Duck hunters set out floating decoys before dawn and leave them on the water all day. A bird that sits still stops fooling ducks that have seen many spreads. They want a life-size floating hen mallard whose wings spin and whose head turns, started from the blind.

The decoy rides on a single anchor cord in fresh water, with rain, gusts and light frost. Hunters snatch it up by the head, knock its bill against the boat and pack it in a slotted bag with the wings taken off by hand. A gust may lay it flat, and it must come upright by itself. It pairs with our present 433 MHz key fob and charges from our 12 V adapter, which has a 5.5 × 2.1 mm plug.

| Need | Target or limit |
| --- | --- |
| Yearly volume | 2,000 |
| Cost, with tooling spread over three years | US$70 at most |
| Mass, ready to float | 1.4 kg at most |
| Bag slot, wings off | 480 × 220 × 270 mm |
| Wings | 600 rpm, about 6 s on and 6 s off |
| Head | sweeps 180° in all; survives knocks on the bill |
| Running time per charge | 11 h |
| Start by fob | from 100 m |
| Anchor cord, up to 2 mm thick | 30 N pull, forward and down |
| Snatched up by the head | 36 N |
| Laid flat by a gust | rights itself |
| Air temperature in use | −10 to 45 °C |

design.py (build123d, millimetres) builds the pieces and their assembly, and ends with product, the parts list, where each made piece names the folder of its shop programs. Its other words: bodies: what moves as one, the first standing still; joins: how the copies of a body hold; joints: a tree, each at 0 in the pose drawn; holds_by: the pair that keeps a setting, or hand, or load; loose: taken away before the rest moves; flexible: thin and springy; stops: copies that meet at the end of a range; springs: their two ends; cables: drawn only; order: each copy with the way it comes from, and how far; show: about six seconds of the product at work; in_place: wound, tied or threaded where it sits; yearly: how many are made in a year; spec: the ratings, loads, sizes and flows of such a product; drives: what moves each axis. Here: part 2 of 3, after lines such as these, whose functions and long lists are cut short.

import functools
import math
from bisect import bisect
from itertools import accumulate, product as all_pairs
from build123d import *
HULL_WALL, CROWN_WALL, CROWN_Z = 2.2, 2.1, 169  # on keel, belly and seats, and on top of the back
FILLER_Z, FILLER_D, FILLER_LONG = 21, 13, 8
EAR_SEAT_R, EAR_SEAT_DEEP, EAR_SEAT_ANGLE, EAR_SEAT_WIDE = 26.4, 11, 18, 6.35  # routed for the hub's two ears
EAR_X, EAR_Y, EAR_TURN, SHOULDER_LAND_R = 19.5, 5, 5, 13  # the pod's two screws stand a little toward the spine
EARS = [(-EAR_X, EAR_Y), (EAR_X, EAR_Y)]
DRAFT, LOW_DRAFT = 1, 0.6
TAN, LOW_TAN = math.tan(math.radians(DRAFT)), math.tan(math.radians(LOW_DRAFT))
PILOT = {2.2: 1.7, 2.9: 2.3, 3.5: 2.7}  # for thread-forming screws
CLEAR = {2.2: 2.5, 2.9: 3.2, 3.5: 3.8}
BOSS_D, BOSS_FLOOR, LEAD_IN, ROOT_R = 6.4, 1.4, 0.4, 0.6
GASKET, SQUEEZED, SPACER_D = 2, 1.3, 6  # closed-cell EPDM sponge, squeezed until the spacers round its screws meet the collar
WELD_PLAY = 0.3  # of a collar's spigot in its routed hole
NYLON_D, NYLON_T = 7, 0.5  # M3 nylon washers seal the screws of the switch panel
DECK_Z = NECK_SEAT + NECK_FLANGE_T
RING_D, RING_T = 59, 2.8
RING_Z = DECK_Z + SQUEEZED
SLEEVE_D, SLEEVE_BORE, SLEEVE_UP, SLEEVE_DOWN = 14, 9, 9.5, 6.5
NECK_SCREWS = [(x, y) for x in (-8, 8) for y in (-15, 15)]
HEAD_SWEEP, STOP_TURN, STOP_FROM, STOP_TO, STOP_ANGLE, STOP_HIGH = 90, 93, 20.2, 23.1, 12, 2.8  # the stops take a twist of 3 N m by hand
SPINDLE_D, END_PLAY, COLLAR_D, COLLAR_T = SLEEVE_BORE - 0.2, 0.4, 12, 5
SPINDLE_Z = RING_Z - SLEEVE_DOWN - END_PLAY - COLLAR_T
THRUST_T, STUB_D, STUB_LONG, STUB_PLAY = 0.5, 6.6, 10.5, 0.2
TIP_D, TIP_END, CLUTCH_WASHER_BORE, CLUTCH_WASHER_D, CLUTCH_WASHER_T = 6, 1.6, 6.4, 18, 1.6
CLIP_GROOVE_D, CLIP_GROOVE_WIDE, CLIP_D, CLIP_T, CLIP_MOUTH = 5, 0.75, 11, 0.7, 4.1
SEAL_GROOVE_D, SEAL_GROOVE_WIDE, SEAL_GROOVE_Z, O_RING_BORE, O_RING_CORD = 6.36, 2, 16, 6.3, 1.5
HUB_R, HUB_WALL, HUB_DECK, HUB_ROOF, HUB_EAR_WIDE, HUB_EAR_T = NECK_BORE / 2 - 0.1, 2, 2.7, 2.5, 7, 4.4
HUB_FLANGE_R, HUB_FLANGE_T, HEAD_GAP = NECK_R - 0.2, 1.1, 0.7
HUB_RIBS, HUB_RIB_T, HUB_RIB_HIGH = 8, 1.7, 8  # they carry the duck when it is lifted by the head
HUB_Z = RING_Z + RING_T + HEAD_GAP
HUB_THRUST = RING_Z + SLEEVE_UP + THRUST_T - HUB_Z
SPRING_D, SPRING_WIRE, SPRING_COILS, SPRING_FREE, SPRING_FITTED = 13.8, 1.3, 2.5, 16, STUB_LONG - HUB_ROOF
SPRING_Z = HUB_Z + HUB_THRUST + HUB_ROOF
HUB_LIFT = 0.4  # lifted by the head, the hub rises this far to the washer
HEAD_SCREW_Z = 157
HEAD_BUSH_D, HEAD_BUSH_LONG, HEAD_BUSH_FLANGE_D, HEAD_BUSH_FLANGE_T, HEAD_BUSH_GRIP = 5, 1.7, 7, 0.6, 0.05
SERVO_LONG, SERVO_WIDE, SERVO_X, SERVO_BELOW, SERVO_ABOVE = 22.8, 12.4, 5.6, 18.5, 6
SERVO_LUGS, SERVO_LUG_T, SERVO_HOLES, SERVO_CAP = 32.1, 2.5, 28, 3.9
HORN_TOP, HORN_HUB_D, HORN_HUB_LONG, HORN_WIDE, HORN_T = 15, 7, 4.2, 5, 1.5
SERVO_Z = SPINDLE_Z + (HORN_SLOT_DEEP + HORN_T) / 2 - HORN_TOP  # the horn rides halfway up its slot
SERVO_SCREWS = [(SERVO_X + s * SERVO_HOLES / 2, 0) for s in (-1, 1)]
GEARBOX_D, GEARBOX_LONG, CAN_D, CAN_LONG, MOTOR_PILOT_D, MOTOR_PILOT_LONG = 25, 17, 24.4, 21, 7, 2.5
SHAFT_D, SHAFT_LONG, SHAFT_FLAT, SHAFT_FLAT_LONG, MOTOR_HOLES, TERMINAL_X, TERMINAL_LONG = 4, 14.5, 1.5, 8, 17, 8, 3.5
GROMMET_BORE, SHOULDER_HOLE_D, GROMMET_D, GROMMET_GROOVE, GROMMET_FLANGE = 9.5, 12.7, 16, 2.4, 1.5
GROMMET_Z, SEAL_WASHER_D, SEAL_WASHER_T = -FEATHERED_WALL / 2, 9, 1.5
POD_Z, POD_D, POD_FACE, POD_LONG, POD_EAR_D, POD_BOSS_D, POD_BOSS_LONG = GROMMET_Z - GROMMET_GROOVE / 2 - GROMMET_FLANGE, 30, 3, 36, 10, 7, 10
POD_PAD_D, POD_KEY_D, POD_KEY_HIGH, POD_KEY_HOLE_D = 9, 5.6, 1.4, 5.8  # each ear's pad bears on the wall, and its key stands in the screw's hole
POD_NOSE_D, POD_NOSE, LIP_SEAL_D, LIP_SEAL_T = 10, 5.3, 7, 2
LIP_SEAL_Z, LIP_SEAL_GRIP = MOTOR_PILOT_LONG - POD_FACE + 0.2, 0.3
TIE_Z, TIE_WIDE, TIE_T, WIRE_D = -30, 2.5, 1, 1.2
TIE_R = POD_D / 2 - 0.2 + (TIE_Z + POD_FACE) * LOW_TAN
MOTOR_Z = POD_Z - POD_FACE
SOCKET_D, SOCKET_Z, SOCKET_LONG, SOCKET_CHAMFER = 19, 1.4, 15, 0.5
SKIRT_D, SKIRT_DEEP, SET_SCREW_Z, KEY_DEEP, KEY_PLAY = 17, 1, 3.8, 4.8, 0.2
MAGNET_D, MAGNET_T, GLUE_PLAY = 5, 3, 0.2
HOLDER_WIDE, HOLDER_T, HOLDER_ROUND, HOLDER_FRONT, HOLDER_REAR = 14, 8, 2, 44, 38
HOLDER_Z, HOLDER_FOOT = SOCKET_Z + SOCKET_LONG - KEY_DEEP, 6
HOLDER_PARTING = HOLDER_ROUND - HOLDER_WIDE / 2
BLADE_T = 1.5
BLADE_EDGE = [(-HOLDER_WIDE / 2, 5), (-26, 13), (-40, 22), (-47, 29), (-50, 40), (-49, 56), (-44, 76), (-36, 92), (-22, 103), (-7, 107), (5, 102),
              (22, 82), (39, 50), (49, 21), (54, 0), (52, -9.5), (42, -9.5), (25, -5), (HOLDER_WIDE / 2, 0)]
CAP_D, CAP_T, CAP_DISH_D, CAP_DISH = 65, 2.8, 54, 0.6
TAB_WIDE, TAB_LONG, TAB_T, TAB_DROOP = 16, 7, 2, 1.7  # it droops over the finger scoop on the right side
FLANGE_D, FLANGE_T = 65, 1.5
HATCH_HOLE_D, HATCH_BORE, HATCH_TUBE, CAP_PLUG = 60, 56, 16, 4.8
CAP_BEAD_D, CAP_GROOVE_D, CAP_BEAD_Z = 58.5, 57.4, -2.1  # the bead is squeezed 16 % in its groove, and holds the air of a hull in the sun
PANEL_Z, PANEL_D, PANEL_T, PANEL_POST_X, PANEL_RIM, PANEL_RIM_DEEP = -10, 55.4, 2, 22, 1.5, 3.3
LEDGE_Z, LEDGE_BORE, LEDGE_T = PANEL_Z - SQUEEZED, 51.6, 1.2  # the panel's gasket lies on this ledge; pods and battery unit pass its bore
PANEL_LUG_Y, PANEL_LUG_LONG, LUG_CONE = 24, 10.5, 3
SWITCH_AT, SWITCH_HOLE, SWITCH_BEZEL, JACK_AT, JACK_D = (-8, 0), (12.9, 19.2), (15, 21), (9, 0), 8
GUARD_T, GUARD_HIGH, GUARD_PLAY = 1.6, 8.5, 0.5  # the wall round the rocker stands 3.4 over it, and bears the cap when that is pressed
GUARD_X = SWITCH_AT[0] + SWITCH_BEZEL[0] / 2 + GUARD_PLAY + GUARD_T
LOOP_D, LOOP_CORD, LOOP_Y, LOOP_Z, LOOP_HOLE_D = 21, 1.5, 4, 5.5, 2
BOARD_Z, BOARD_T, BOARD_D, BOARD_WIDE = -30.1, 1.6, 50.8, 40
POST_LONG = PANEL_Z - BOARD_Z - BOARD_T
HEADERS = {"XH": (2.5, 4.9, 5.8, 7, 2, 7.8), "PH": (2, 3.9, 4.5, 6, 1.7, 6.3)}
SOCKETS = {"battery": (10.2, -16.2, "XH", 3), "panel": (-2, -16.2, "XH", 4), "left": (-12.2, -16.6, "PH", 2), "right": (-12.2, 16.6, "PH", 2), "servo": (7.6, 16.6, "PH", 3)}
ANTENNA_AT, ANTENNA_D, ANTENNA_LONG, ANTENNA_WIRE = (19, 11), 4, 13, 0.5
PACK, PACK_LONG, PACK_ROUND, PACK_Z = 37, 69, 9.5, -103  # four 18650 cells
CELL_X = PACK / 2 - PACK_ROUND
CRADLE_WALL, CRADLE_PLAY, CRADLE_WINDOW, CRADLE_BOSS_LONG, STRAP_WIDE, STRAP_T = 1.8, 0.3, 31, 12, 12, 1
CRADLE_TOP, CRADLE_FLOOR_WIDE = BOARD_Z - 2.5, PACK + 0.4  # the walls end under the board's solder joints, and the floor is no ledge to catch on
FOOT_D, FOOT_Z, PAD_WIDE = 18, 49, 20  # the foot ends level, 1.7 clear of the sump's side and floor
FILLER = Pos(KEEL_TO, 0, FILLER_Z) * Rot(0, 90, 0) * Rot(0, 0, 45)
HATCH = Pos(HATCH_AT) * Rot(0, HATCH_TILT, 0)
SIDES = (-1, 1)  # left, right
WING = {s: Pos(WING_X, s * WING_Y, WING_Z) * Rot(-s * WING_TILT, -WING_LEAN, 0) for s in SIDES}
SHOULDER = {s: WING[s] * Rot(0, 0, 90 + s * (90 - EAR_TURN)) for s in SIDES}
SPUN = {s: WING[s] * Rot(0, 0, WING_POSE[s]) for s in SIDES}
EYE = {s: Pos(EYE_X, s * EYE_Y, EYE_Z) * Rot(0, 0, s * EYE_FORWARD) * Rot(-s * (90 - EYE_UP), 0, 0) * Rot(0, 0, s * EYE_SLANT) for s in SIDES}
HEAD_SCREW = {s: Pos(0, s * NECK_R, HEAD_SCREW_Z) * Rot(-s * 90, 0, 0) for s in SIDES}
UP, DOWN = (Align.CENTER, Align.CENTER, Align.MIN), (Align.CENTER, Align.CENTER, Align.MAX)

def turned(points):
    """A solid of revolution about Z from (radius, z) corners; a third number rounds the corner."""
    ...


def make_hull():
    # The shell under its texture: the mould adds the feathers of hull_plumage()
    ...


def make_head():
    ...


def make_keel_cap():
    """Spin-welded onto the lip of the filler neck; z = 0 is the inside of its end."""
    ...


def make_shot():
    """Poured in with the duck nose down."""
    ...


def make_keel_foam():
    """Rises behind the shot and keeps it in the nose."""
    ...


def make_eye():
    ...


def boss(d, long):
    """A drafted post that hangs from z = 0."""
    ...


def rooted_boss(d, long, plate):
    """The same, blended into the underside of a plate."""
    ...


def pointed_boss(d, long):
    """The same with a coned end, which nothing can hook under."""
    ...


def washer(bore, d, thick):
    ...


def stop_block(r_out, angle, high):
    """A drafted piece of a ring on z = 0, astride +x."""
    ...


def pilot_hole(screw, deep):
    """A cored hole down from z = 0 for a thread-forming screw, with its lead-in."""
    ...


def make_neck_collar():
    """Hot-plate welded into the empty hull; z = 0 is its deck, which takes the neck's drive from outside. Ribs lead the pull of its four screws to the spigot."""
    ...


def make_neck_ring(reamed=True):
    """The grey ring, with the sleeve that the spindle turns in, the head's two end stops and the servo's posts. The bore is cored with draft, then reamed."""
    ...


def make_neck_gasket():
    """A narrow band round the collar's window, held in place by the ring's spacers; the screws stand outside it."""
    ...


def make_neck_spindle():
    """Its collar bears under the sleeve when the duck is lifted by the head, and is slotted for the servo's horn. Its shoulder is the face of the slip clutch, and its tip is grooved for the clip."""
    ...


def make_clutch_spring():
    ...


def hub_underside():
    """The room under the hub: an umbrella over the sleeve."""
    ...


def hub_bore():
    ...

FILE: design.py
def make_head_hub(drilled=True):
    """The head stands on its flange, and takes its two screws in the ears. The hub turns on the spindle's stub when the clutch slips; the spring stands round its boss."""
    deck, hat, roof, top = HUB_DECK + HUB_WALL, SLEEVE_D / 2 + 1 + HUB_WALL, HUB_THRUST + HUB_ROOF, HUB_THRUST + STUB_LONG - HUB_LIFT
    neck, nest, ear, ear_high = STUB_D / 2 + HUB_WALL, SPRING_D / 2 + 0.7, EAR_SEAT_R - 0.05, HEAD_SCREW_Z - HUB_Z + 3.5
    with BuildPart() as ears:
        add(turned([(ear - HUB_EAR_T, HUB_DECK), (HUB_R - 1, HUB_DECK), (HUB_R - 1, 0), (ear, 0), (ear - ear_high * LOW_TAN, ear_high), (ear - HUB_EAR_T + ear_high * TAN, ear_high)]))
        with BuildSketch(Plane.XZ):
            Trapezoid(HUB_EAR_WIDE, ear_high, 90 - DRAFT, align=(Align.CENTER, Align.MIN))
        extrude(amount=ear, both=True, mode=Mode.INTERSECT)
    with BuildPart() as gusset:
        with BuildSketch(Plane.XZ):
            Polygon((nest, deck - 0.5), (HUB_R - 1.4, deck - 0.5), (HUB_R - 1.6, deck + 1.5), (hat, deck + HUB_RIB_HIGH), (nest + 0.2, deck + HUB_RIB_HIGH), align=None)
        extrude(amount=HUB_RIB_T, both=True)
        with BuildSketch(Plane.YZ):
            with Locations((0, deck - 0.5)):
                Trapezoid(HUB_RIB_T, HUB_RIB_HIGH + 0.5, 90 - DRAFT, align=(Align.CENTER, Align.MIN))
        extrude(amount=HUB_R, mode=Mode.INTERSECT)
    with BuildPart() as hub:
        add(turned([(0, 0), (HUB_FLANGE_R, 0), (HUB_FLANGE_R - HUB_FLANGE_T * TAN, HUB_FLANGE_T), (HUB_R, HUB_FLANGE_T), (HUB_R - 2 * TAN, deck - 1.4), (HUB_R - 1, deck), (hat, deck, ROOT_R), (hat - 0.1, roof, 2 * ROOT_R),
                    (neck, roof, LEAD_IN), (neck - (top - roof) * TAN, top), (0, top)]))
        with PolarLocations(0, HUB_RIBS, 180 / HUB_RIBS):
            add(gusset.part)
        add(hub_underside(), mode=Mode.SUBTRACT)
        add(ears.part)
        add(hub_bore(), mode=Mode.SUBTRACT)
        with Locations((0, 0, HUB_DECK + 1)):  # the lug that meets the ring's stops
            add(stop_block(HUB_R - 1, STOP_ANGLE, HUB_DECK + 1), rotation=(180, 0, 0))
        if drilled:
            with Locations(*(Pos(0, 0, -HUB_Z) * HEAD_SCREW[s] for s in SIDES)):
                Cylinder(PILOT[2.2] / 2, 8, align=DOWN, mode=Mode.SUBTRACT)
    return hub.part


def make_servo_case():
    """z = 0 is the underside of the lugs."""
    with BuildPart() as case:
        with BuildSketch(Plane.XY.offset(-SERVO_BELOW)):
            with Locations((SERVO_X, 0)):
                RectangleRounded(SERVO_LONG, SERVO_WIDE, 1)
        extrude(amount=SERVO_BELOW + SERVO_ABOVE)
        with BuildSketch():
            with Locations((SERVO_X, 0)):
                RectangleRounded(SERVO_LUGS, SERVO_WIDE, 1)
            with Locations(*SERVO_SCREWS):
                Circle(1.2, mode=Mode.SUBTRACT)
        extrude(amount=SERVO_LUG_T)
        with BuildSketch(Plane.XY.offset(SERVO_ABOVE)):
            Circle(5.6)
            with Locations((6, 0)):
                Circle(2.8)
        extrude(amount=SERVO_CAP)
        with Locations((0, 0, SERVO_ABOVE + SERVO_CAP)):
            Cylinder(2.45, 6, align=DOWN, mode=Mode.SUBTRACT)
    return case.part


def make_servo_output():
    """The splined shaft with its two-armed horn, whose arms are trimmed in a gauge to fit the spindle's slot."""
    with BuildPart() as output:
        with Locations((0, 0, SERVO_ABOVE + SERVO_CAP - 6)):
            Cylinder(2.4, 6 + HORN_HUB_LONG, align=UP)
        with Locations((0, 0, HORN_TOP)):
            Cylinder(HORN_HUB_D / 2, HORN_HUB_LONG, align=DOWN)
        with BuildSketch(Plane.XY.offset(HORN_TOP)):
            Circle(COLLAR_D / 2)
            Rectangle(HORN_WIDE, COLLAR_D, mode=Mode.INTERSECT)
        extrude(amount=-HORN_T)
    return output.part


# ================================================================ wings
def pod_outline(big, small):
    """The lozenge of the pod's flange: a radius round the shaft, and one round each screw."""
    toward, spread = math.atan2(EAR_Y, EAR_X), math.acos((big - small) / math.hypot(EAR_X, EAR_Y))
    low, high = (Vector(math.cos(toward + a), math.sin(toward + a)) for a in (-spread, spread))
    ear = Vector(EARS[1])
    with BuildSketch() as outline:
        with BuildLine():
            RadiusArc((0, -big), low * big, -big)
            Line(low * big, ear + low * small)
            ThreePointArc(ear + low * small, ear + (small, 0), ear + high * small)
            Line(ear + high * small, high * big)
            RadiusArc(high * big, (0, big), -big)
            mirror(about=Plane.YZ)
        make_face()
    return outline.sketch


def pod_holes():
    """Countersunk for the motor's ISO 10642 M3 screws, and the pilots of the shoulder screws."""
    hole = turned([(0, 0), (3.4, 0), (3.4, -0.1), (1.7, -1.8), (1.7, -POD_FACE), (0, -POD_FACE)])
    pilot = Pos(0, 0, GROMMET_FLANGE) * pilot_hole(3.5, GROMMET_FLANGE + POD_BOSS_LONG - BOSS_FLOOR)
    return [*(Pos(0, s * MOTOR_HOLES / 2) * hole for s in (-1, 1)), *(Pos(ear) * pilot for ear in EARS)]


def pod_bore():
    """The motor's pilot, the seal's seat and the shaft's way out."""
    pilot, seat, waist, top = MOTOR_PILOT_D / 2 + 0.1, LIP_SEAL_D / 2, SHAFT_D / 2 + 0.5, LIP_SEAL_Z + LIP_SEAL_T
    return turned([(0, -POD_FACE), (pilot + LEAD_IN, -POD_FACE), (pilot + 0.03, LEAD_IN - POD_FACE), (pilot, LIP_SEAL_Z - 0.2), (seat, LIP_SEAL_Z), (seat, top),
                   (waist, top), (waist - (POD_NOSE - top) * TAN, POD_NOSE), (0, POD_NOSE)])


def make_motor_pod():
    """z = 0 is the face toward the hull. The nose is pushed through the grommet, which grips it while the screws go in; the lip seal is shut in it by the motor's pilot."""
    bore, outer, cup = GEARBOX_D / 2 + 0.1, POD_D / 2 - 0.2, POD_LONG - POD_FACE
    nose, pad, key, clear, top = POD_NOSE_D / 2, POD_PAD_D / 2, POD_KEY_D / 2, CLEAR[3.5] / 2 - 0.05, GROMMET_FLANGE + POD_KEY_HIGH
    with BuildPart() as pod:
        extrude(pod_outline(POD_D / 2, POD_EAR_D / 2), amount=POD_FACE, dir=(0, 0, -1))
        add(turned([(bore, -POD_FACE), (outer, -POD_FACE), (outer - cup * LOW_TAN, -POD_LONG), (bore + cup * LOW_TAN + LEAD_IN, -POD_LONG), (bore + cup * LOW_TAN, LEAD_IN - POD_LONG)]))
        add(turned([(0, 0), (nose, 0), (nose - POD_NOSE * LOW_TAN, POD_NOSE - 1), (nose - 0.6, POD_NOSE), (0, POD_NOSE)]))
        with Locations(*EARS):
            add(rooted_boss(POD_BOSS_D, POD_BOSS_LONG, POD_FACE))
            add(turned([(0, 0), (pad, 0), (pad - GROMMET_FLANGE * TAN, GROMMET_FLANGE), (key, GROMMET_FLANGE), (key - POD_KEY_HIGH * TAN, top - 0.3), (key - 0.3, top),
                        (clear + POD_KEY_HIGH * TAN, top), (clear, GROMMET_FLANGE), (0, GROMMET_FLANGE)]))
        with BuildSketch():
            for x, y in EARS:
                with Locations(Rot(0, 0, math.degrees(math.atan2(y, x))) * Pos(POD_D / 2 + 0.8, 0)):
                    Rectangle(4, 1.6)
        extrude(amount=1 - POD_BOSS_LONG, taper=DRAFT)
        add(pod_bore(), mode=Mode.SUBTRACT)
        add(pod_holes(), mode=Mode.SUBTRACT)
    return pod.part


def make_grommet():
    """z = 0 is the middle of its groove."""
    bore, waist, r, groove, face = GROMMET_BORE / 2, SHOULDER_HOLE_D / 2, GROMMET_D / 2, GROMMET_GROOVE / 2, GROMMET_GROOVE / 2 + GROMMET_FLANGE
    return turned([(bore, -face), (r, -face, 1), (r, -groove), (waist, -groove), (waist, groove), (r, groove), (r, face, 1), (bore, face)])


def make_lip_seal():
    r, R = SHAFT_D / 2, (LIP_SEAL_D + LIP_SEAL_GRIP) / 2
    return turned([(r - 0.05, 1.4), (r + 0.5, 0), (R, 0), (R, LIP_SEAL_T), (R - 0.5, LIP_SEAL_T), (R - 0.5, 0.7), (r + 0.7, 0.7), (r + 0.3, LIP_SEAL_T)])


def make_cable_tie():
    """Binds the motor's two leads to the pod, so that no pull reaches their solder tags."""
    leads, bulge = TIE_R + WIRE_D / 2, WIRE_D + 0.2
    spread = math.acos((TIE_R - bulge) / leads)
    out = [Vector(s * math.sin(spread), -math.cos(spread)) for s in SIDES]
    with BuildPart() as tie:
        with BuildSketch():
            with BuildLine():
                big = ThreePointArc(out[0] * TIE_R, (0, TIE_R), out[1] * TIE_R)
                small = ThreePointArc(out[0] * bulge - (0, leads), (0, -leads - bulge), out[1] * bulge - (0, leads))
                Line(big @ 0, small @ 0)
                Line(big @ 1, small @ 1)
            inner = make_face().faces()[0]
            offset(amount=TIE_T)
            add(inner, mode=Mode.SUBTRACT)
        extrude(amount=TIE_WIDE / 2, both=True)
        with Locations((TIE_R + 0.3, 0)):
            Box(3.5, 4.5, 4.5, align=(Align.MIN, Align.CENTER, Align.CENTER))
    return tie.part


def make_motor_case():
    """z = 0 is the gearhead's face."""
    end = -GEARBOX_LONG - CAN_LONG
    with BuildPart() as case:
        add(turned([(0, end - 2), (3.2, end - 2), (3.2, end), (CAN_D / 2 - 0.6, end), (CAN_D / 2, end + 0.6), (CAN_D / 2, -GEARBOX_LONG), (GEARBOX_D / 2, -GEARBOX_LONG), (GEARBOX_D / 2, 0),
                    (MOTOR_PILOT_D / 2, 0), (MOTOR_PILOT_D / 2, MOTOR_PILOT_LONG), (SHAFT_D / 2 + 0.01, MOTOR_PILOT_LONG), (SHAFT_D / 2 + 0.01, -10), (0, -10)]))
        with GridLocations(0, MOTOR_HOLES, 1, 2):
            Cylinder(1.5, 5, align=DOWN, mode=Mode.SUBTRACT)
        with Locations((0, 0, end)), GridLocations(2 * TERMINAL_X, 0, 2, 1):
            Box(0.5, 2, TERMINAL_LONG, align=DOWN)
    return case.part


def make_motor_shaft():
    r = SHAFT_D / 2 - 0.01
    with BuildPart() as shaft:
        add(turned([(0, -10), (r, -10), (r, SHAFT_LONG - 0.3), (r - 0.3, SHAFT_LONG), (0, SHAFT_LONG)]))
        with Locations((0, SHAFT_FLAT, SHAFT_LONG)):
            Box(SHAFT_D, 1, SHAFT_FLAT_LONG, align=(Align.CENTER, Align.MIN, Align.MAX), mode=Mode.SUBTRACT)
    return shaft.part


def make_wing_socket():
    """Locked on the shaft's flat. Its pocket drives the holder, and its skirt sheds rain past the seal."""
    r, floor, bore = SOCKET_D / 2, SOCKET_LONG - KEY_DEEP, SHAFT_D / 2
    with BuildPart() as socket:
        add(turned([(bore, SKIRT_DEEP), (SKIRT_D / 2, SKIRT_DEEP), (SKIRT_D / 2, 0), (r - SOCKET_CHAMFER, 0), (r, SOCKET_CHAMFER), (r, SOCKET_LONG), (bore, SOCKET_LONG)]))
        with BuildSketch(Plane.XY.offset(floor)):
            RectangleRounded(HOLDER_WIDE + KEY_PLAY, HOLDER_T + KEY_PLAY, HOLDER_ROUND + KEY_PLAY / 2)
        extrude(amount=KEY_DEEP, mode=Mode.SUBTRACT)
        chamfer(socket.edges().group_by(Axis.Z)[-1], LEAD_IN)
        with Locations((0, 0, floor)):
            Cylinder((MAGNET_D + GLUE_PLAY) / 2, MAGNET_T, align=DOWN, mode=Mode.SUBTRACT)
        with Locations(Pos(0, 0, SET_SCREW_Z) * Rot(-90, 0, 0)):
            Cylinder(1.5, r, align=UP, mode=Mode.SUBTRACT)  # M3
    return socket.part


def make_wing_holder():
    """A fork that the blade is cemented into, with a magnet in its foot."""
    x, half, slot, drawn = HOLDER_WIDE / 2, HOLDER_T / 2, (BLADE_T + GLUE_PLAY) / 2, (HOLDER_WIDE - HOLDER_ROUND) * LOW_TAN
    with BuildPart() as holder:
        with BuildSketch() as section:
            Polygon((-x, -half), (HOLDER_PARTING, -half), (x, drawn - half), (x, half - drawn), (HOLDER_PARTING, half), (-x, half), align=None)
            fillet([v for v in section.vertices() if abs(v.X) == x], HOLDER_ROUND - 0.05)
        extrude(amount=HOLDER_FRONT)
        with BuildSketch(Plane.XY.offset(HOLDER_FOOT)):
            Polygon((-x, -slot), (HOLDER_PARTING, -slot), (x, -slot - drawn), (x, slot + drawn), (HOLDER_PARTING, slot), (-x, slot), align=None)
        extrude(amount=HOLDER_FRONT, mode=Mode.SUBTRACT)
        with BuildSketch(Plane.XZ):
            Polygon((HOLDER_PARTING, HOLDER_FRONT), (x, HOLDER_REAR), (x, HOLDER_FRONT), align=None)
        extrude(amount=half, both=True, mode=Mode.SUBTRACT)
        Cylinder((MAGNET_D + GLUE_PLAY) / 2, MAGNET_T, align=UP, mode=Mode.SUBTRACT)
    return holder.part


def make_blade():
    with BuildPart() as blade:
        with BuildSketch():
            with BuildLine():
                Spline(*BLADE_EDGE)
                Polyline(BLADE_EDGE[-1], (-HOLDER_WIDE / 2, 0), BLADE_EDGE[0])
            make_face()
        extrude(amount=BLADE_T, dir=(0, 0, 1))
    return blade.part


# ================================================================ hatch, battery and board
def collar_pilots():
    return [Pos(0, s * PANEL_LUG_Y, LEDGE_Z) * pilot_hole(2.9, PANEL_LUG_LONG) for s in SIDES]


def make_hatch_collar():
    """Hot-plate welded into the empty hull, in a nest that sets its lugs athwart. The groove takes the cap's bead, the ledge the panel's gasket; the funnel under it leads the battery unit out."""
    out, bore, flange, ledge = (HATCH_HOLE_D - WELD_PLAY) / 2, HATCH_BORE / 2, FLANGE_D / 2, LEDGE_BORE / 2
    at = lambda z: (bore + (z - LEDGE_Z) * TAN, z)
    groove = [at(CAP_BEAD_Z + 0.7), (CAP_GROOVE_D / 2, CAP_BEAD_Z + 0.1), (CAP_GROOVE_D / 2 - 0.05, CAP_BEAD_Z - 1), at(CAP_BEAD_Z - 2.2)]
    with BuildPart() as collar:
        add(turned([(flange, 0), (flange, FLANGE_T), (bore + 0.8, FLANGE_T), at(FLANGE_T - 0.8), *groove, at(LEDGE_Z), (ledge, LEDGE_Z), (ledge + LEDGE_T * TAN, LEDGE_Z - LEDGE_T),
                    (out - 1.2, -HATCH_TUBE), (out - 0.6, -HATCH_TUBE), (out - 0.15, 1 - HATCH_TUBE), (out, -2.5), (out, 0)]))
        with Locations((0, 0, LEDGE_Z)), GridLocations(0, 2 * PANEL_LUG_Y, 1, 2):
            add(pointed_boss(BOSS_D, PANEL_LUG_LONG))
        with BuildSketch(Plane.XY.offset(LEDGE_Z)):
            with GridLocations(0, PANEL_LUG_Y + out - 0.9, 1, 2):
                Rectangle(BOSS_D - 1.4, out - 0.9 - PANEL_LUG_Y)
        extrude(amount=0.3 - HATCH_TUBE - LEDGE_Z, taper=DRAFT)
        add(collar_pilots(), mode=Mode.SUBTRACT)
    return collar.part


def make_hatch_cap():
    """A soft plug whose bead snaps into the collar and seals there; it is peeled out by its tab. z = 0 lies on the collar's flange."""
    r, plug, crest, z, low = CAP_D / 2, HATCH_BORE / 2 - 0.1, CAP_BEAD_D / 2, CAP_BEAD_Z - FLANGE_T, -FLANGE_T - CAP_PLUG
    bead = [(crest, z - 0.5), (crest, z), (plug, z + crest - plug)]
    with BuildPart() as tab:
        with BuildSketch(Plane.YZ):
            Polygon((r - 2, 0), (r + 0.3, 0), (r + TAB_LONG, -TAB_DROOP), (r + TAB_LONG, TAB_T - TAB_DROOP), (r + 0.3, TAB_T), (r - 2, TAB_T), align=None)
        extrude(amount=TAB_WIDE, both=True)
        with BuildSketch():
            with Locations((0, r - TAB_LONG - 0.1)):
                RectangleRounded(TAB_WIDE, 4 * TAB_LONG, TAB_LONG - 1)
        extrude(amount=CAP_T, both=True, mode=Mode.INTERSECT)
    with BuildPart() as cap:
        add(turned([(0, 0), (plug - 2.2, 0), (plug - 2, low), (plug - 0.2, low), *bead, (plug, 0), (r, 0), (r - CAP_T * TAN, CAP_T),
                    (CAP_DISH_D / 2 + 1, CAP_T), (CAP_DISH_D / 2, CAP_T - CAP_DISH), (0, CAP_T - CAP_DISH)]))
        fillet(cap.edges().filter_by(GeomType.CIRCLE).group_by(Axis.Z)[-1].sort_by(SortBy.RADIUS)[-1], 1.2)
        add(tab.part)
    return cap.part


def post_bore(mouth):
    """Half of a post's bore, from its waist to one mouth."""
    r, waist = CLEAR[2.9] / 2 - 0.05, (PANEL_T - POST_LONG) / 2
    return turned([(0, waist), (r, waist), (r + abs(mouth - waist) * LOW_TAN, mouth), (0, mouth)])


def loop_holes():
    return [Pos(GUARD_X, s * LOOP_Y, PANEL_T + LOOP_Z) * Rot(0, 90, 0) for s in SIDES]


def make_switch_panel(drilled=True):
    """Shuts the hull under the cap, and carries the main switch and the charging jack. Its rim holds the gasket, its posts the board and the cradle."""
    rim = LEDGE_BORE / 2 - 0.2
    with BuildPart() as skirt:
        add(turned([(rim - PANEL_RIM, 0), (rim, 0), (rim - PANEL_RIM_DEEP * TAN, LEAD_IN - PANEL_RIM_DEEP), (rim - LEAD_IN, -PANEL_RIM_DEEP), (rim - PANEL_RIM + PANEL_RIM_DEEP * TAN, -PANEL_RIM_DEEP)]))
        with Locations((0, 0, -SQUEEZED)):  # over the lugs it is only as high as the squeezed gasket
            Box(BOSS_D + 1.5, PANEL_D, PANEL_RIM_DEEP, align=DOWN, mode=Mode.SUBTRACT)
        with BuildSketch():
            with GridLocations(0, 2 * PANEL_LUG_Y, 1, 2):
                Circle(SPACER_D / 2)
            Circle(rim - 0.5, mode=Mode.INTERSECT)
        extrude(amount=-SQUEEZED)
    with BuildPart() as guard:
        with BuildSketch(Plane.XY.offset(PANEL_T)):
            with Locations(SWITCH_AT):
                RectangleRounded(*(size + 2 * (GUARD_PLAY + GUARD_T) for size in SWITCH_BEZEL), GUARD_PLAY + GUARD_T)
                RectangleRounded(*(size + 2 * GUARD_PLAY for size in SWITCH_BEZEL), GUARD_PLAY, mode=Mode.SUBTRACT)
        extrude(amount=GUARD_HIGH, taper=DRAFT)
        if drilled:
            with Locations(*loop_holes()):
                Cylinder(LOOP_HOLE_D / 2, 3 * GUARD_T, mode=Mode.SUBTRACT)
    with BuildPart() as panel:
        Cone(PANEL_D / 2, PANEL_D / 2 - PANEL_T * TAN, PANEL_T, align=UP)
        add([skirt.part, guard.part])
        with GridLocations(2 * PANEL_POST_X, 0, 2, 1):
            add(boss(BOSS_D, POST_LONG))
        with BuildSketch(Plane.XY.offset(PANEL_T)):
            with Locations(SWITCH_AT):
                Rectangle(*SWITCH_HOLE)
            with Locations(JACK_AT):
                Circle(JACK_D / 2 + 0.1)
            with GridLocations(0, 2 * PANEL_LUG_Y, 1, 2):
                Circle(CLEAR[2.9] / 2)
        extrude(amount=-PANEL_T, mode=Mode.SUBTRACT)
        with BuildSketch():
            for s in SIDES:
                SlotCenterPoint((0, s * PANEL_D / 2), (0, s * PANEL_LUG_Y), CLEAR[2.9])
        extrude(amount=-SQUEEZED, mode=Mode.SUBTRACT)
        with GridLocations(2 * PANEL_POST_X, 0, 2, 1):
            add(post_bore(PANEL_T), mode=Mode.SUBTRACT)
            add(post_bore(-POST_LONG), mode=Mode.SUBTRACT)
    return panel.part


def make_panel_gasket():
    """Stretched over the panel's rim."""
    with BuildPart() as gasket:
        with BuildSketch():
            Circle(PANEL_D / 2 + 0.1)
            Circle(LEDGE_BORE / 2 - 0.3, mode=Mode.SUBTRACT)
        extrude(amount=GASKET)
    return gasket.part


def make_pull_loop():
    """Threaded through the switch's guard, it lies over the jack and lifts the battery unit out. x = 0 is the guard's outer face; drawn without its knot"""
    behind = GUARD_T + LOOP_CORD
    with BuildSketch() as lie:
        with Locations((LOOP_D / 2 + 1, 0)):
            Circle(LOOP_D / 2)
        Rectangle(2 * behind, 2 * LOOP_Y)
        fillet(lie.vertices().filter_by_position(Axis.X, -behind, behind), 0.8 * LOOP_CORD)
    path = lie.sketch.wire()
    with BuildPart() as loop:
        with BuildSketch(Plane(path @ 0, z_dir=path % 0)):
            Circle(LOOP_CORD / 2)
        sweep(path=path)
    return loop.part


def cradle_block(grow, z_from, z_to):
    """The battery's outline, grown, between two heights with draft."""
    with BuildPart() as block:
        for z in (z_from, z_to):
            g = grow + (z - PACK_Z) * LOW_TAN
            with BuildSketch(Plane.XY.offset(z)):
                RectangleRounded(PACK + 2 * g, PACK + 2 * g, PACK_ROUND + g)
        loft()
    return block.part


def cradle_pilots():
    """The holes of the post screws, and the one that cores the foot."""
    return [*(Rot(0, 0, turn) * Pos(-PANEL_POST_X, 0, BOARD_Z) * pilot_hole(2.9, CRADLE_BOSS_LONG - BOSS_FLOOR) for turn in (0, 180)), Pos(0, 0, PACK_Z) * boss(FOOT_D - 2 * CRADLE_WALL, FOOT_D)]


def make_battery_cradle():
    """Hangs under the board, which lies on its two bosses alone, and is steadied by its foot in the hull's sump; the battery slides out toward -y."""
    high, r, floor = BOARD_Z - PACK_Z, FOOT_D / 2, PACK_Z - CRADLE_WALL
    with BuildPart() as foot:
        add(Pos(0, 0, floor) * turned([(0, 1), (r + 1.3, 1), (r + 1.3, 0), (r, 0, 2 * ROOT_R), (r - FOOT_D * TAN, -FOOT_D), (0, -FOOT_D)]))
        split(bisect_by=Plane(HATCH.inverse() * Pos(0, 0, FOOT_Z)))
        chamfer(foot.edges().sort_by(Axis.Z)[0], 2 * LEAD_IN)
    with BuildPart() as cradle:
        add(cradle_block(CRADLE_PLAY + CRADLE_WALL, floor, CRADLE_TOP))
        with Locations((0, 0, CRADLE_TOP)), GridLocations(2 * PANEL_POST_X, 0, 2, 1):
            add(pointed_boss(BOSS_D, CRADLE_BOSS_LONG + CRADLE_TOP - BOARD_Z))
            add(boss(BOSS_D, BOARD_Z - CRADLE_TOP), rotation=(180, 0, 0))
        add(cradle_block(CRADLE_PLAY, PACK_Z, BOARD_Z), mode=Mode.SUBTRACT)
        with BuildSketch(Plane.YZ):
            Polygon((-PACK, PACK_Z), (-CELL_X, PACK_Z), (high * LOW_TAN - CELL_X, BOARD_Z), (-PACK, BOARD_Z), align=None)
        extrude(amount=PACK, both=True, mode=Mode.SUBTRACT)
        with BuildSketch(Plane.XZ):
            with Locations((0, PACK_Z)):
                Trapezoid(CRADLE_WINDOW + 2 * high * LOW_TAN, high, 90 - LOW_DRAFT, rotation=180, align=(Align.CENTER, Align.MAX))
        extrude(amount=-PACK, mode=Mode.SUBTRACT)
        with Locations((0, 0, PACK_Z)), GridLocations(0, CRADLE_FLOOR_WIDE + PACK, 1, 2):
            Box(PACK, PACK, CRADLE_WALL, align=DOWN, mode=Mode.SUBTRACT)
        add(foot.part)
        add(cradle_pilots(), mode=Mode.SUBTRACT)
    return cradle.part


def make_battery():
    with BuildPart() as pack:
        with BuildSketch():
            RectangleRounded(PACK, PACK, PACK_ROUND)
        extrude(amount=PACK_LONG)
        fillet(pack.edges().group_by(Axis.Z)[0] + pack.edges().group_by(Axis.Z)[-1], 1)
    return pack.part


def make_battery_pad():
    """Keeps the battery off the board's pins. It is 6 thick when free, and drawn as the board squeezes it."""
    with BuildPart() as pad:
        Box(PAD_WIDE, PAD_WIDE, BOARD_Z - PACK_Z - PACK_LONG, align=UP)
    return pad.part


def make_strap():
    """Drawn tight round the cradle and the battery."""
    wall = PACK_ROUND + CRADLE_PLAY + CRADLE_WALL + PACK_LONG / 2 * LOW_TAN
    side, slant, tip = CELL_X + wall, math.radians(50), CRADLE_WINDOW / 2 + PACK_LONG / 2 * LOW_TAN
    rear = CELL_X + math.sqrt(wall ** 2 - (tip - CELL_X) ** 2)
    with BuildPart() as strap:
        with BuildSketch() as loop:
            with BuildLine():
                for s in (-1, 1):
                    bend = (s * (CELL_X + PACK_ROUND * math.sin(slant)), -CELL_X - PACK_ROUND * math.cos(slant))
                    RadiusArc((s * CELL_X, -PACK / 2), bend, -s * PACK_ROUND)
                    Polyline(bend, (s * side, -CELL_X), (s * side, CELL_X))
                    RadiusArc((s * side, CELL_X), (s * tip, rear), -s * wall)
                Line((-tip, rear), (tip, rear))
                Line((-CELL_X, -PACK / 2), (CELL_X, -PACK / 2))
            inner = make_face().faces()[0]
            offset(amount=STRAP_T)
            add(inner, mode=Mode.SUBTRACT)
        extrude(amount=STRAP_WIDE / 2, both=True)
    return strap.part


def make_control_board():
    with BuildPart() as board:
        with BuildSketch():
            Circle(BOARD_D / 2)
            Rectangle(BOARD_D, BOARD_WIDE, mode=Mode.INTERSECT)
            with GridLocations(2 * PANEL_POST_X, 0, 2, 1):
                Circle(CLEAR[2.9] / 2, mode=Mode.SUBTRACT)
        extrude(amount=BOARD_T)
    return board.part


def plug_outline(series, pins, play=0.0):
    """The outline of a JST plug with its two keys."""
    pitch, ends, deep, *_ = HEADERS[series]
    with BuildSketch() as outline:
        Rectangle((pins - 1) * pitch + ends - 1.7 + play, deep - 1.7 + play)
        with Locations((0, 0.5 - deep / 2)), GridLocations((pins - 1) * pitch, 0, 2, 1):
            Rectangle(0.8 + play, 1 + play)
    return outline.sketch


def make_socket(series, pins):
    pitch, ends, deep, high, floor, _ = HEADERS[series]
    with BuildPart() as socket:
        Box((pins - 1) * pitch + ends, deep, high, align=UP)
        extrude(Pos(0, 0, floor) * plug_outline(series, pins, -0.04), amount=high, mode=Mode.SUBTRACT)
    return socket.part


def make_plug(series, pins):
    """z = 0 is the face of the board."""
    pitch, ends, deep, _, floor, long = HEADERS[series]
    with BuildPart() as plug:
        extrude(Pos(0, 0, floor) * plug_outline(series, pins), amount=long)
        with Locations((0, 0, floor + long)):
            Box((pins - 1) * pitch + ends - 0.1, deep - 1.7, 1, align=DOWN)
    return plug.part


def make_antenna():
    """A close-wound coil that stands on the board."""
    r = ANTENNA_D / 2
    return turned([(r - ANTENNA_WIRE, 0), (r, 0), (r, ANTENNA_LONG), (r - ANTENNA_WIRE, ANTENNA_LONG)])


def make_main_switch():
    with BuildPart() as switch:
        Box(19, 12.7, 11, align=DOWN)
        Box(*SWITCH_BEZEL[::-1], 2, align=UP)
        with BuildSketch(Plane.XZ):
            Polygon((-8.3, 2), (8.3, 2), (8.3, 5.1), (0, 3.1), (-8.3, 3.1), align=None)
        extrude(amount=5, both=True)
        with BuildSketch(Plane.XZ):  # its two spring catches
            Polygon((-10.1, -PANEL_T), (-9.5, -8), (9.5, -8), (10.1, -PANEL_T), align=None)
        extrude(amount=3, both=True)
        with Locations((0, 0, -11)), GridLocations(7, 0, 2, 1):
            Box(0.8, 4.8, 6.1, align=DOWN)
    return switch.part


def make_jack():
    return turned([(0, -13), (3.25, -13), (3.25, -8), (4, -8), (4, 0), (5, 0), (5, 2), (2.8, 2), (2.8, -7), (1, -7), (1, 1), (0, 1)])


# ================================================================ standard parts
def pan_head(shank, head_d, head_high):
    """A screw with a cross-recessed pan head on a shank of (radius, z) corners."""
    with BuildPart() as screw:
        add(turned([*shank, (head_d / 2, 0), (head_d / 2, head_high), (0, head_high)]))
        fillet(screw.edges().filter_by(GeomType.CIRCLE).sort_by(Axis.Z)[-1], 0.5 * head_high)
        with BuildSketch(Plane.XY.offset(head_high)):
            Rectangle(0.56 * head_d, 0.14 * head_d)
            Rectangle(0.14 * head_d, 0.56 * head_d)
        extrude(amount=-0.6 * head_high, mode=Mode.SUBTRACT)
    return screw.part


def make_tapping_screw(d, long):
    return pan_head([(0, -long), (0.1 * d, -long), (d / 2, 0.8 * d - long), (d / 2, 0)], 1.9 * d, 0.83 * d)


def make_hub_clip():
    """Its mouth opens toward +x."""
    with BuildPart() as clip:
        with BuildSketch():
            Circle(CLIP_D / 2)
            Circle(CLIP_GROOVE_D / 2, mode=Mode.SUBTRACT)
            Rectangle(CLIP_D, CLIP_MOUTH, align=(Align.MIN, Align.CENTER), mode=Mode.SUBTRACT)
        extrude(amount=CLIP_T)
    return clip.part


def key_socket(across, deep):
    with BuildPart() as socket:
        with BuildSketch():
            RegularPolygon(across / 2, 6, major_radius=False)
        extrude(amount=-deep)
    return socket.part


def make_motor_screw():
    with BuildPart() as screw:
        add(turned([(0, -6), (1.2, -6), (1.5, -5.7), (1.5, -1.86), (3.36, 0), (0, 0)]))
        add(key_socket(2, 1.3), mode=Mode.SUBTRACT)
    return screw.part


def make_set_screw():
    with BuildPart() as screw:
        add(turned([(0, -6), (1.15, -6), (1.5, -5.65), (1.5, 0), (0, 0)]))
        add(key_socket(1.5, 2), mode=Mode.SUBTRACT)
    return screw.part


def make_jack_nut():
    with BuildPart() as nut:
        with BuildSketch():
            RegularPolygon(13 / 2, 6, major_radius=False, rotation=30)
            Circle(JACK_D / 2, mode=Mode.SUBTRACT)
        extrude(amount=4)
    return nut.part


def make_magnet():
    with BuildPart() as magnet:
        Cylinder(MAGNET_D / 2, MAGNET_T, align=UP)
        chamfer(magnet.edges().filter_by(GeomType.CIRCLE), 0.15)
    return magnet.part


def make_o_ring():
    with BuildPart() as ring:
        Torus((O_RING_BORE + O_RING_CORD) / 2, O_RING_CORD / 2)
    return ring.part


def make_thrust_washer():
    return washer(SLEEVE_BORE, SLEEVE_D, THRUST_T)


def make_head_bush():
    """z = 0 is the underside of its flange."""
    bore, r, flange = CLEAR[2.2] / 2, HEAD_BUSH_D / 2, HEAD_BUSH_FLANGE_D / 2
    return turned([(bore, -HEAD_BUSH_LONG), (r - 0.1, -HEAD_BUSH_LONG), (r, 0.1 - HEAD_BUSH_LONG), (r, 0), (flange, 0), (flange, HEAD_BUSH_FLANGE_T), (bore, HEAD_BUSH_FLANGE_T)])


def make_clutch_washer():
    return washer(CLUTCH_WASHER_BORE, CLUTCH_WASHER_D, CLUTCH_WASHER_T)


def make_sealing_washer():
    return washer(3.6, SEAL_WASHER_D, SEAL_WASHER_T)


def make_nylon_washer():
    return washer(CLEAR[2.9], NYLON_D, NYLON_T)


PANEL = HATCH * Pos(0, 0, PANEL_Z)
PANEL_FACE = PANEL * Pos(0, 0, PANEL_T)
BOARD_FACE = HATCH * Pos(0, 0, BOARD_Z + BOARD_T)

MOTOR = {s: SHOULDER[s] * Pos(0, 0, MOTOR_Z) for s in SIDES}
SOCKET = {s: SPUN[s] * Pos(0, 0, SOCKET_Z) for s in SIDES}
HOLDER = {s: SPUN[s] * Pos(0, 0, HOLDER_Z) for s in SIDES}
HEADER = {name: BOARD_FACE * Pos(x, y) for name, (x, y, *_) in SOCKETS.items()}
PANEL_SCREWS = [PANEL_FACE * Pos(0, s * PANEL_LUG_Y) for s in SIDES]
POST_SCREWS = [PANEL_FACE * Pos(s * PANEL_POST_X, 0) for s in SIDES]

if __name__ == "__main__":
    eye, pod, grommet, lip_seal, sealing_washer, nylon_washer = make_eye(), make_motor_pod(), make_grommet(), make_lip_seal(), make_sealing_washer(), make_nylon_washer()
    motor, shaft, socket, holder, blade, magnet = make_motor_case(), make_motor_shaft(), make_wing_socket(), make_wing_holder(), make_blade(), make_magnet()
    motor_screw, set_screw, cable_tie, head_bush = make_motor_screw(), make_set_screw(), make_cable_tie(), make_head_bush()
    neck_screw, shoulder_screw, head_screw = make_tapping_screw(2.9, 16), make_tapping_screw(3.5, 13), make_tapping_screw(2.2, 9.5)
    servo_screw, panel_screw, post_screw = make_tapping_screw(2.2, 9.5), make_tapping_screw(2.9, 13), make_tapping_screw(2.9, 32)
    sockets, plugs = ({name: make(*sizes[2:]) for name, sizes in SOCKETS.items()} for make in (make_socket, make_plug))
    assembly = Compound(children=[
        Location() * make_hull(),  # Hull-1
        Location() * make_shot(),  # Ballast-1
        Location() * make_keel_foam(),  # Keel foam-1
        FILLER * Pos(0, 0, FILLER_LONG) * make_keel_cap(),  # Keel cap-1
        Location() * make_head(),  # Head-1
        *[EYE[s] * Pos(0, 0, 0.05) * eye for s in SIDES],  # Eye
        *[HEAD_SCREW[s] * Pos(0, 0, 0.02) * head_bush for s in SIDES],  # Head bush
        *[HEAD_SCREW[s] * Pos(0, 0, 0.02 + HEAD_BUSH_FLANGE_T) * head_screw for s in SIDES],  # Head screw
        Pos(0, 0, HUB_Z) * make_head_hub(),  # Head hub-1
        Pos(0, 0, SPRING_Z) * make_clutch_spring(),  # Clutch spring-1
        Pos(0, 0, SPRING_Z + SPRING_FITTED) * make_clutch_washer(),  # Clutch washer-1
        Pos(0, 0, SPRING_Z + SPRING_FITTED + CLUTCH_WASHER_T) * make_hub_clip(),  # Hub clip-1
        Pos(0, 0, RING_Z + SLEEVE_UP) * make_thrust_washer(),  # Thrust washer-1
        Pos(0, 0, SPINDLE_Z) * make_neck_spindle(),  # Neck spindle-1
        Pos(0, 0, SPINDLE_Z + SEAL_GROOVE_Z + SEAL_GROOVE_WIDE / 2) * make_o_ring(),  # Neck O-ring-1
        Pos(0, 0, RING_Z) * make_neck_ring(),  # Neck ring-1
        Pos(0, 0, RING_Z - GASKET) * make_neck_gasket(),  # Neck gasket-1
        *[Pos(x, y, RING_Z + RING_T) * neck_screw for x, y in NECK_SCREWS],  # Neck screw
        Pos(0, 0, DECK_Z) * make_neck_collar(),  # Neck collar-1
        Pos(0, 0, SERVO_Z) * make_servo_case(),  # Servo-1
        Pos(0, 0, SERVO_Z) * make_servo_output(),  # Servo horn-1
        *[Pos(x, y, SERVO_Z) * Rot(180, 0, 0) * servo_screw for x, y in SERVO_SCREWS],  # Servo screw
        *[SHOULDER[s] * Pos(0, 0, POD_Z) * pod for s in SIDES],  # Motor pod
        *[SHOULDER[s] * Pos(0, 0, GROMMET_Z) * grommet for s in SIDES],  # Shoulder grommet
        *[SHOULDER[s] * Pos(0, 0, POD_Z + LIP_SEAL_Z) * lip_seal for s in SIDES],  # Shaft seal
        *[SHOULDER[s] * Pos(0, 0, POD_Z + TIE_Z) * cable_tie for s in SIDES],  # Cable tie
        *[MOTOR[s] * motor for s in SIDES],  # Wing motor
        *[SPUN[s] * Pos(0, 0, MOTOR_Z) * shaft for s in SIDES],  # Wing motor shaft
        *[SHOULDER[s] * Pos(0, t * MOTOR_HOLES / 2, POD_Z - 0.14) * motor_screw for s in SIDES for t in (-1, 1)],  # Motor screw
        *[SHOULDER[s] * Pos(x, y, 0.02) * sealing_washer for s in SIDES for x, y in EARS],  # Sealing washer
        *[SHOULDER[s] * Pos(x, y, 0.02 + SEAL_WASHER_T) * shoulder_screw for s in SIDES for x, y in EARS],  # Shoulder screw
        *[SOCKET[s] * socket for s in SIDES],  # Wing socket
        *[SOCKET[s] * Pos(0, SHAFT_FLAT + 6, SET_SCREW_Z) * Rot(-90, 0, 0) * set_screw for s in SIDES],  # Set screw
        *[HOLDER[s] * Pos(0, 0, z) * magnet for s in SIDES for z in (-MAGNET_T, 0)],  # Magnet
        *[HOLDER[s] * holder for s in SIDES],  # Wing holder
        *[HOLDER[s] * Pos(0, BLADE_T / 2, HOLDER_FOOT) * Rot(90, 0, 0) * blade for s in SIDES],  # Blade
        HATCH * make_hatch_collar(),  # Hatch collar-1
        HATCH * Pos(0, 0, FLANGE_T) * make_hatch_cap(),  # Hatch cap-1
        PANEL * make_switch_panel(),  # Switch panel-1
        PANEL * Pos(0, 0, -GASKET) * make_panel_gasket(),  # Panel gasket-1
        PANEL_FACE * Pos(GUARD_X, 0, LOOP_Z) * make_pull_loop(),  # Pull loop-1
        *[place * nylon_washer for place in PANEL_SCREWS + POST_SCREWS],  # Nylon washer
        *[place * Pos(0, 0, NYLON_T) * panel_screw for place in PANEL_SCREWS],  # Panel screw
        *[place * Pos(0, 0, NYLON_T) * post_screw for place in POST_SCREWS],  # Post screw
        PANEL_FACE * Pos(SWITCH_AT) * Rot(0, 0, 90) * make_main_switch(),  # Main switch-1
        PANEL_FACE * Pos(JACK_AT) * make_jack(),  # Charging jack-1
        PANEL * Pos(*JACK_AT, -4) * make_jack_nut(),  # Jack nut-1
        HATCH * Pos(0, 0, BOARD_Z) * make_control_board(),  # Control board-1
        *[HEADER[name] * sockets["left"] for name in ("left", "right")],  # Two-pin socket
        *[HEADER[name] * plugs["left"] for name in ("left", "right")],  # Two-pin plug
        HEADER["servo"] * sockets["servo"],  # Three-pin socket-1
        HEADER["servo"] * plugs["servo"],  # Three-pin plug-1
        HEADER["battery"] * sockets["battery"],  # Battery socket-1
        HEADER["battery"] * plugs["battery"],  # Battery plug-1
        HEADER["panel"] * sockets["panel"],  # Panel socket-1
        HEADER["panel"] * plugs["panel"],  # Panel plug-1
        BOARD_FACE * Pos(ANTENNA_AT) * make_antenna(),  # Antenna-1
        HATCH * make_battery_cradle(),  # Battery cradle-1
        HATCH * Pos(0, 0, PACK_Z) * make_battery(),  # Battery-1
        HATCH * Pos(0, 0, PACK_Z + PACK_LONG) * make_battery_pad(),  # Battery pad-1
        HATCH * Pos(0, 0, PACK_Z + PACK_LONG / 2) * make_strap(),  # Battery strap-1
    ])


# ================================================================ the product
def point(place, *at):
    return [round(v, 3) for v in (place * Pos(*at)).position]


def way(place, *direction):
    return [round(v, 5) for v in ((place * Pos(*direction)).position - place.position).normalized()]


def via(place, at, direction):
    return ["hull", point(place, *at), way(place, *direction)]


def copies(name, *numbers):
    return [f"{name}-{n}" for n in numbers]


def put(names, direction, travel):
    return {"put": [names] if isinstance(names, str) else names, "from": direction, "travel": travel}


def route(start, *stations):
    """Straight moves from start through the stations."""
    points = [Vector(start), *map(Vector, stations)]
    return [[round(v, 3) for v in b - a] for a, b in zip(points, points[1:])]


def pin_of(name, core):
    """Where a core leaves its plug; the cores count along +x."""
    x, y, series, pins = SOCKETS[name]
    pitch, *_, floor, long = HEADERS[series]
    return x + (core - (pins - 1) / 2) * pitch, y, floor + long


def from_plug(name, core):
    """A core leaves its plug upward, turns outward, and comes down past the board's edge."""
    (x, y, top), bend = pin_of(name, core), 3 * WIRE_D
    s = math.copysign(1, y)
    return [via(BOARD_FACE, (x, y, top), (0, 0, 1)), via(BOARD_FACE, (x, y + s * bend, top + bend), (0, s, 0)), via(BOARD_FACE, (x, y + 2 * s * bend, top), (0, 0, -1)),
            via(BOARD_FACE, (x, s * (BOARD_WIDE / 2 + WIRE_D), -4), (0, 0, -1))]


def to_panel(core, tag, toward):
    """A core of the panel's lead runs across the board between switch and jack, and comes back in a loop to its tag."""
    (x, y, top), bend, lane = pin_of("panel", core), 3 * WIRE_D, 1.3 * core - 0.3
    return [via(BOARD_FACE, (x, y, top), (0, 0, 1)), via(BOARD_FACE, ((x + lane) / 2, y + bend, top + bend), (0.6, 1, 0)), via(BOARD_FACE, (lane, -4, 9), (0, 1, -0.3)),
            via(BOARD_FACE, (lane, 7, 7), (0, 1, 0)), via(BOARD_FACE, ((lane + tag[0]) / 2, 11 + 1.3 * (core in (1, 2)), 6.5), (tag[0], 0, 0)), via(PANEL_FACE, tag, toward)]


def to_motor(s, core):
    """A core comes up the flank, turns down under the pod's cable tie, and loops to its tag. The right motor's cores are crossed, so that it turns the other way."""
    x, y, tie, tag = s * (1 - 2 * core), -TIE_R - WIRE_D / 2 - 0.1, TIE_Z + POD_FACE, -GEARBOX_LONG - CAN_LONG - TERMINAL_LONG
    return [via(MOTOR[s], (x, y - 10, tie - 8), (0, 0, 1)), via(MOTOR[s], (x, y - 5, tie + 9), (0, 1, 0)), via(MOTOR[s], (0.65 * x, y, tie + 3), (0, 0, -1)),
            via(MOTOR[s], (0.65 * x, y, tie - 7), (0, 0, -1)), via(MOTOR[s], (x * TERMINAL_X / 2, y / 2, tag - 8), (x / 2, 1, 0)), via(MOTOR[s], (x * TERMINAL_X, 0, tag), (0, 0, 1))]


def wire(colour, through):
    return {"d": WIRE_D, "finish": colour + " plastic", "through": through}


WORLD, Z, BELOW = Location(), [0, 0, 1], [0, 0, -1]
HATCH_UP, HATCH_DOWN, CORES = way(HATCH, 0, 0, 1), way(HATCH, 0, 0, -1), list(enumerate(("red", "black")))
CONNECTORS = [("Two-pin", 1), ("Two-pin", 2), ("Three-pin", 1), ("Battery", 1), ("Panel", 1)]
NUMBER, NAME = {-1: 1, 1: 2}, {-1: "left", 1: "right"}


def wing_copies(s):
    n = NUMBER[s]
    return [f"{name}-{n}" for name in ("Wing motor shaft", "Wing socket", "Set screw", "Wing holder", "Blade")] + copies("Magnet", 2 * n - 1, 2 * n)


def drive_steps(s):
    """The pod is built aside, goes down the hatch shaft up, and is swung into its grommet, drawn home by its shaft from outside."""
    n, out, up, wall = NUMBER[s], way(WING[s], 0, 0, 1), Vector(HATCH_UP), Vector(point(WING[s], 0, 0, -HULL_WALL))
    back, axis = [-v for v in out], Vector(out).cross(up).normalized()
    pivot, angle = wall - axis.cross(Vector(out)) * 35, Vector(out).get_angle(up)
    middle = pivot + (Vector(point(SHOULDER[s], 0, EAR_Y, POD_Z)) - pivot).rotate(Axis((0, 0, 0), axis), angle)
    washers, screws = (copies(name, 2 * n - 1, 2 * n) for name in ("Sealing washer", "Shoulder screw"))
    return [
        put(f"Shoulder grommet-{n}", out, 10),
        {"group": f"{NAME[s]} drive", "steps": [
            {"put": [f"Motor pod-{n}"]}, put(f"Shaft seal-{n}", back, 45), put([f"Wing motor-{n}", f"Wing motor shaft-{n}"], back, 55),
            put(copies("Motor screw", 2 * n - 1, 2 * n), out, 15), {"put": [f"Cable tie-{n}"], "in_place": "tied"}]},
        {"put": [f"@{NAME[s]} drive"], "turn": {"at": point(WORLD, *pivot), "axis": way(WORLD, *axis), "angle": round(angle, 3)},
         "path": route(middle, point(HATCH, 0, 0, -42), point(HATCH, 0, 0, 60))},
        put(washers, out, 10), put(screws, out, 20),
        {"group": f"{NAME[s]} socket", "steps": [{"put": [f"Wing socket-{n}"]}, put(f"Magnet-{2 * n - 1}", out, 12)]},
        put(f"@{NAME[s]} socket", out, 15), put(f"Set screw-{n}", way(SPUN[s], 0, 1, 0), 10)]


def wing_steps(s):
    n, out = NUMBER[s], way(WING[s], 0, 0, 1)
    return [{"group": f"{NAME[s]} wing", "steps": [{"put": [f"Wing holder-{n}"]}, put(f"Magnet-{2 * n}", [-v for v in out], 8), put(f"Blade-{n}", out, 65)]},
            put(f"@{NAME[s]} wing", out, 30)]


SERVO = "MG90S micro servo, metal gears, 270 degrees, 5 V 0.7 A at stall, with horn and a 400 mm lead"
GEAR_MOTOR = "25GA-310 gear motor 7.4 V 1.5 W, spur gearhead 9.6:1, 600 rpm, 1.2 A at stall, 4 x 14.5 D-shaft"

product = {
    "name": "Floating hen mallard decoy with spinning wings and a turning head",
    "yearly": 2000,
    "pieces": {
        "Hull": {"folder": "hull", "material": "HDPE", "finish": "#9b6a3c plastic"},
        "Head": {"folder": "head", "material": "HDPE", "finish": "#b07c46 plastic"},
        "Keel cap": {"folder": "keel_cap", "material": "HDPE", "finish": "#8a6a48 plastic"},
        "Neck ring": {"folder": "neck_ring", "material": "acetal (POM)", "finish": "#8f999b plastic"},
        "Neck gasket": {"folder": "neck_gasket", "material": "foam", "finish": "black rubber"},
        "Neck spindle": {"folder": "neck_spindle", "material": "brass C360", "finish": "brass"},
        "Head hub": {"folder": "head_hub", "material": "ABS", "finish": "black plastic"},
        "Clutch spring": {"folder": "clutch_spring", "material": "stainless steel 304", "finish": "stainless steel"},
        "Neck collar": {"folder": "neck_collar", "material": "HDPE", "finish": "#9b6a3c plastic"},
        "Motor pod": {"folder": "motor_pod", "material": "ABS", "finish": "#c9bf9a plastic"},
        "Wing socket": {"folder": "wing_socket", "material": "aluminium 6061-T6", "finish": "black anodised",
                        "threads": [{"male": False, "d": 3, "pitch": 0.5, "from": [0, SOCKET_D / 2, SET_SCREW_Z], "to": [0, SHAFT_D / 2, SET_SCREW_Z]}]},
        "Wing holder": {"folder": "wing_holder", "material": "ASA", "finish": "black plastic"},
        "Blade": {"folder": "blade", "material": "polycarbonate (PC)", "finish": "#c39c8a plastic"},
        "Hatch collar": {"folder": "hatch_collar", "material": "HDPE", "finish": "black plastic"},
        "Hatch cap": {"folder": "hatch_cap", "material": "TPE", "finish": "#26292a rubber"},
        "Switch panel": {"folder": "switch_panel", "material": "ABS", "finish": "#55585a plastic"},
        "Panel gasket": {"folder": "panel_gasket", "material": "foam", "finish": "black rubber"},
        "Battery cradle": {"folder": "battery_cradle", "material": "ABS", "finish": "#55585a plastic"},
        "Control board": {"folder": "control_board", "material": "FR4", "finish": "green"},
        "Ballast": {"bought": "loose steel shot, 1 mm", "material": "steel shot", "finish": "blackened steel", "grams": 280},
        "Keel foam": {"bought": "two-part polyurethane foam, poured", "material": "foam", "finish": "#e3d7a8 plastic", "grams": 5},
        "Eye": {"bought": "oval decoy eye 10 x 6.5 with a barbed 3 mm stem", "material": "acrylic", "finish": "black plastic", "grams": 0.15},
        "Head bush": {"bought": "flanged stainless bush 5 x 1.7, 2.5 bore, flange 7 x 0.6, turned to order", "material": "stainless steel 304", "finish": "#b07c46 paint", "grams": 0.36},
        "Thrust washer": {"bought": "PTFE washer 9 x 14 x 0.5", "material": "PTFE", "finish": "white plastic", "grams": 0.1},
        "Neck O-ring": {"bought": "ORING 6.3x1.5", "material": "rubber NBR"},
        "Clutch washer": {"bought": "large stainless washer 6.4 x 18 x 1.6", "material": "stainless steel 304", "finish": "stainless steel", "grams": 2.8},
        "Hub clip": {"bought": "DIN6799 5", "material": "stainless spring steel 301", "finish": "stainless steel"},
        "Shoulder grommet": {"bought": "EPDM grommet, 9.5 bore, for a 12.7 hole in a 2.4 wall", "material": "rubber EPDM", "finish": "black rubber", "grams": 0.6},
        "Sealing washer": {"bought": "stainless washer with a bonded EPDM face 3.6 x 9 x 1.5", "material": "stainless steel 304", "finish": "#6f7375 paint", "grams": 0.3},
        "Nylon washer": {"bought": "NYLON M3"},
        "Pull loop": {"bought": "braided polyester cord 1.5 x 110", "material": "fabric", "finish": "orange fabric", "grams": 0.2, "flexible": True},
        "Servo": {"bought": SERVO, "finish": "#2a2438 plastic", "grams": 12.5},
        "Servo horn": {"bought": SERVO, "finish": "white plastic", "grams": 1},
        "Wing motor": {"bought": GEAR_MOTOR, "finish": "zinc steel", "grams": 60,
                       "threads": [{"male": False, "d": 3, "pitch": 0.5, "from": [0, s * MOTOR_HOLES / 2, 0], "to": [0, s * MOTOR_HOLES / 2, -5]} for s in (-1, 1)]},
        "Wing motor shaft": {"bought": GEAR_MOTOR, "finish": "stainless steel", "grams": 3},
        "Shaft seal": {"bought": "NBR lip seal 4 x 7 x 2", "material": "rubber NBR", "finish": "black rubber", "grams": 0.1},
        "Cable tie": {"bought": "cable tie 2.5 x 140", "material": "PA6", "finish": "black plastic", "grams": 0.3, "flexible": True},
        "Magnet": {"bought": "MAGNET 5x3"},
        "Battery": {"bought": "Li-ion battery pack 7.4 V 5400 mAh, 2S2P 18650, with protection board and thermistor", "finish": "#2563c9 plastic", "grams": 195},
        "Battery pad": {"bought": "self-adhesive EPDM sponge pad 20 x 20 x 6", "material": "foam", "finish": "black rubber", "grams": 0.3},
        "Battery strap": {"bought": "hook-and-loop strap 12 x 200", "material": "fabric", "finish": "black fabric", "grams": 1.5, "flexible": True},
        "Antenna": {"bought": "433 MHz helical antenna 4 x 13", "material": "phosphor bronze", "finish": "copper", "grams": 0.3},
        "Main switch": {"bought": "sealed rocker switch 6 A, IP65, with a panel gasket, for a 13 x 19 hole", "material": "PA6", "finish": "black plastic", "grams": 4.5},
        "Charging jack": {"bought": "sealed DC jack 5.5 x 2.1, 5 A, IP67 unmated, with a panel O-ring", "material": "PA6", "finish": "black plastic", "grams": 2,
                          "threads": [{"male": True, "d": JACK_D, "pitch": 1, "from": [0, 0, 0], "to": [0, 0, -8]}]},
        "Jack nut": {"bought": "ISO4035 M8x1"},
        **{name: {"bought": bought, "material": "PA6", "finish": "white plastic", "grams": grams} for name, (bought, grams) in {
            "Two-pin socket": ("JST B2B-PH-K header 2 A", 0.2), "Two-pin plug": ("JST PHR-2 keyed plug 2 A", 0.1),
            "Three-pin socket": ("JST B3B-PH-K header 2 A", 0.2), "Three-pin plug": ("JST PHR-3 keyed plug 2 A", 0.2),
            "Battery socket": ("JST B3B-XH-A header 3 A", 0.4), "Battery plug": ("JST XHP-3 keyed plug 3 A", 0.3),
            "Panel socket": ("JST B4B-XH-A header 3 A", 0.5), "Panel plug": ("JST XHP-4 keyed plug 3 A", 0.4)}.items()},
        **{name: {"bought": size, "material": "stainless steel 304", "finish": "stainless steel"} for name, size in {
            "Neck screw": "TAPPING 2.9x16", "Servo screw": "TAPPING 2.2x9.5", "Motor screw": "ISO10642 M3x6",
            "Set screw": "ISO4026 M3x6", "Panel screw": "TAPPING 2.9x13", "Post screw": "TAPPING 2.9x32"}.items()},
        "Head screw": {"bought": "TAPPING 2.2x9.5", "material": "stainless steel 304", "finish": "#b07c46 paint"},
        "Shoulder screw": {"bought": "TAPPING 3.5x13", "material": "stainless steel 304", "finish": "#6f7375 paint"},
    },
    "bodies": {
        "hull": ["Hull-1"],
        "neck": ["Neck spindle-1", "Neck O-ring-1", "Thrust washer-1", "Servo horn-1", "Clutch spring-1", "Clutch washer-1", "Hub clip-1"],
        "head": ["Head-1", "Eye-1", "Eye-2", "Head bush-1", "Head bush-2", "Head screw-1", "Head screw-2", "Head hub-1"],
        **{f"{NAME[s]} wing": wing_copies(s) for s in SIDES},
        "cap": ["Hatch cap-1"],
    },
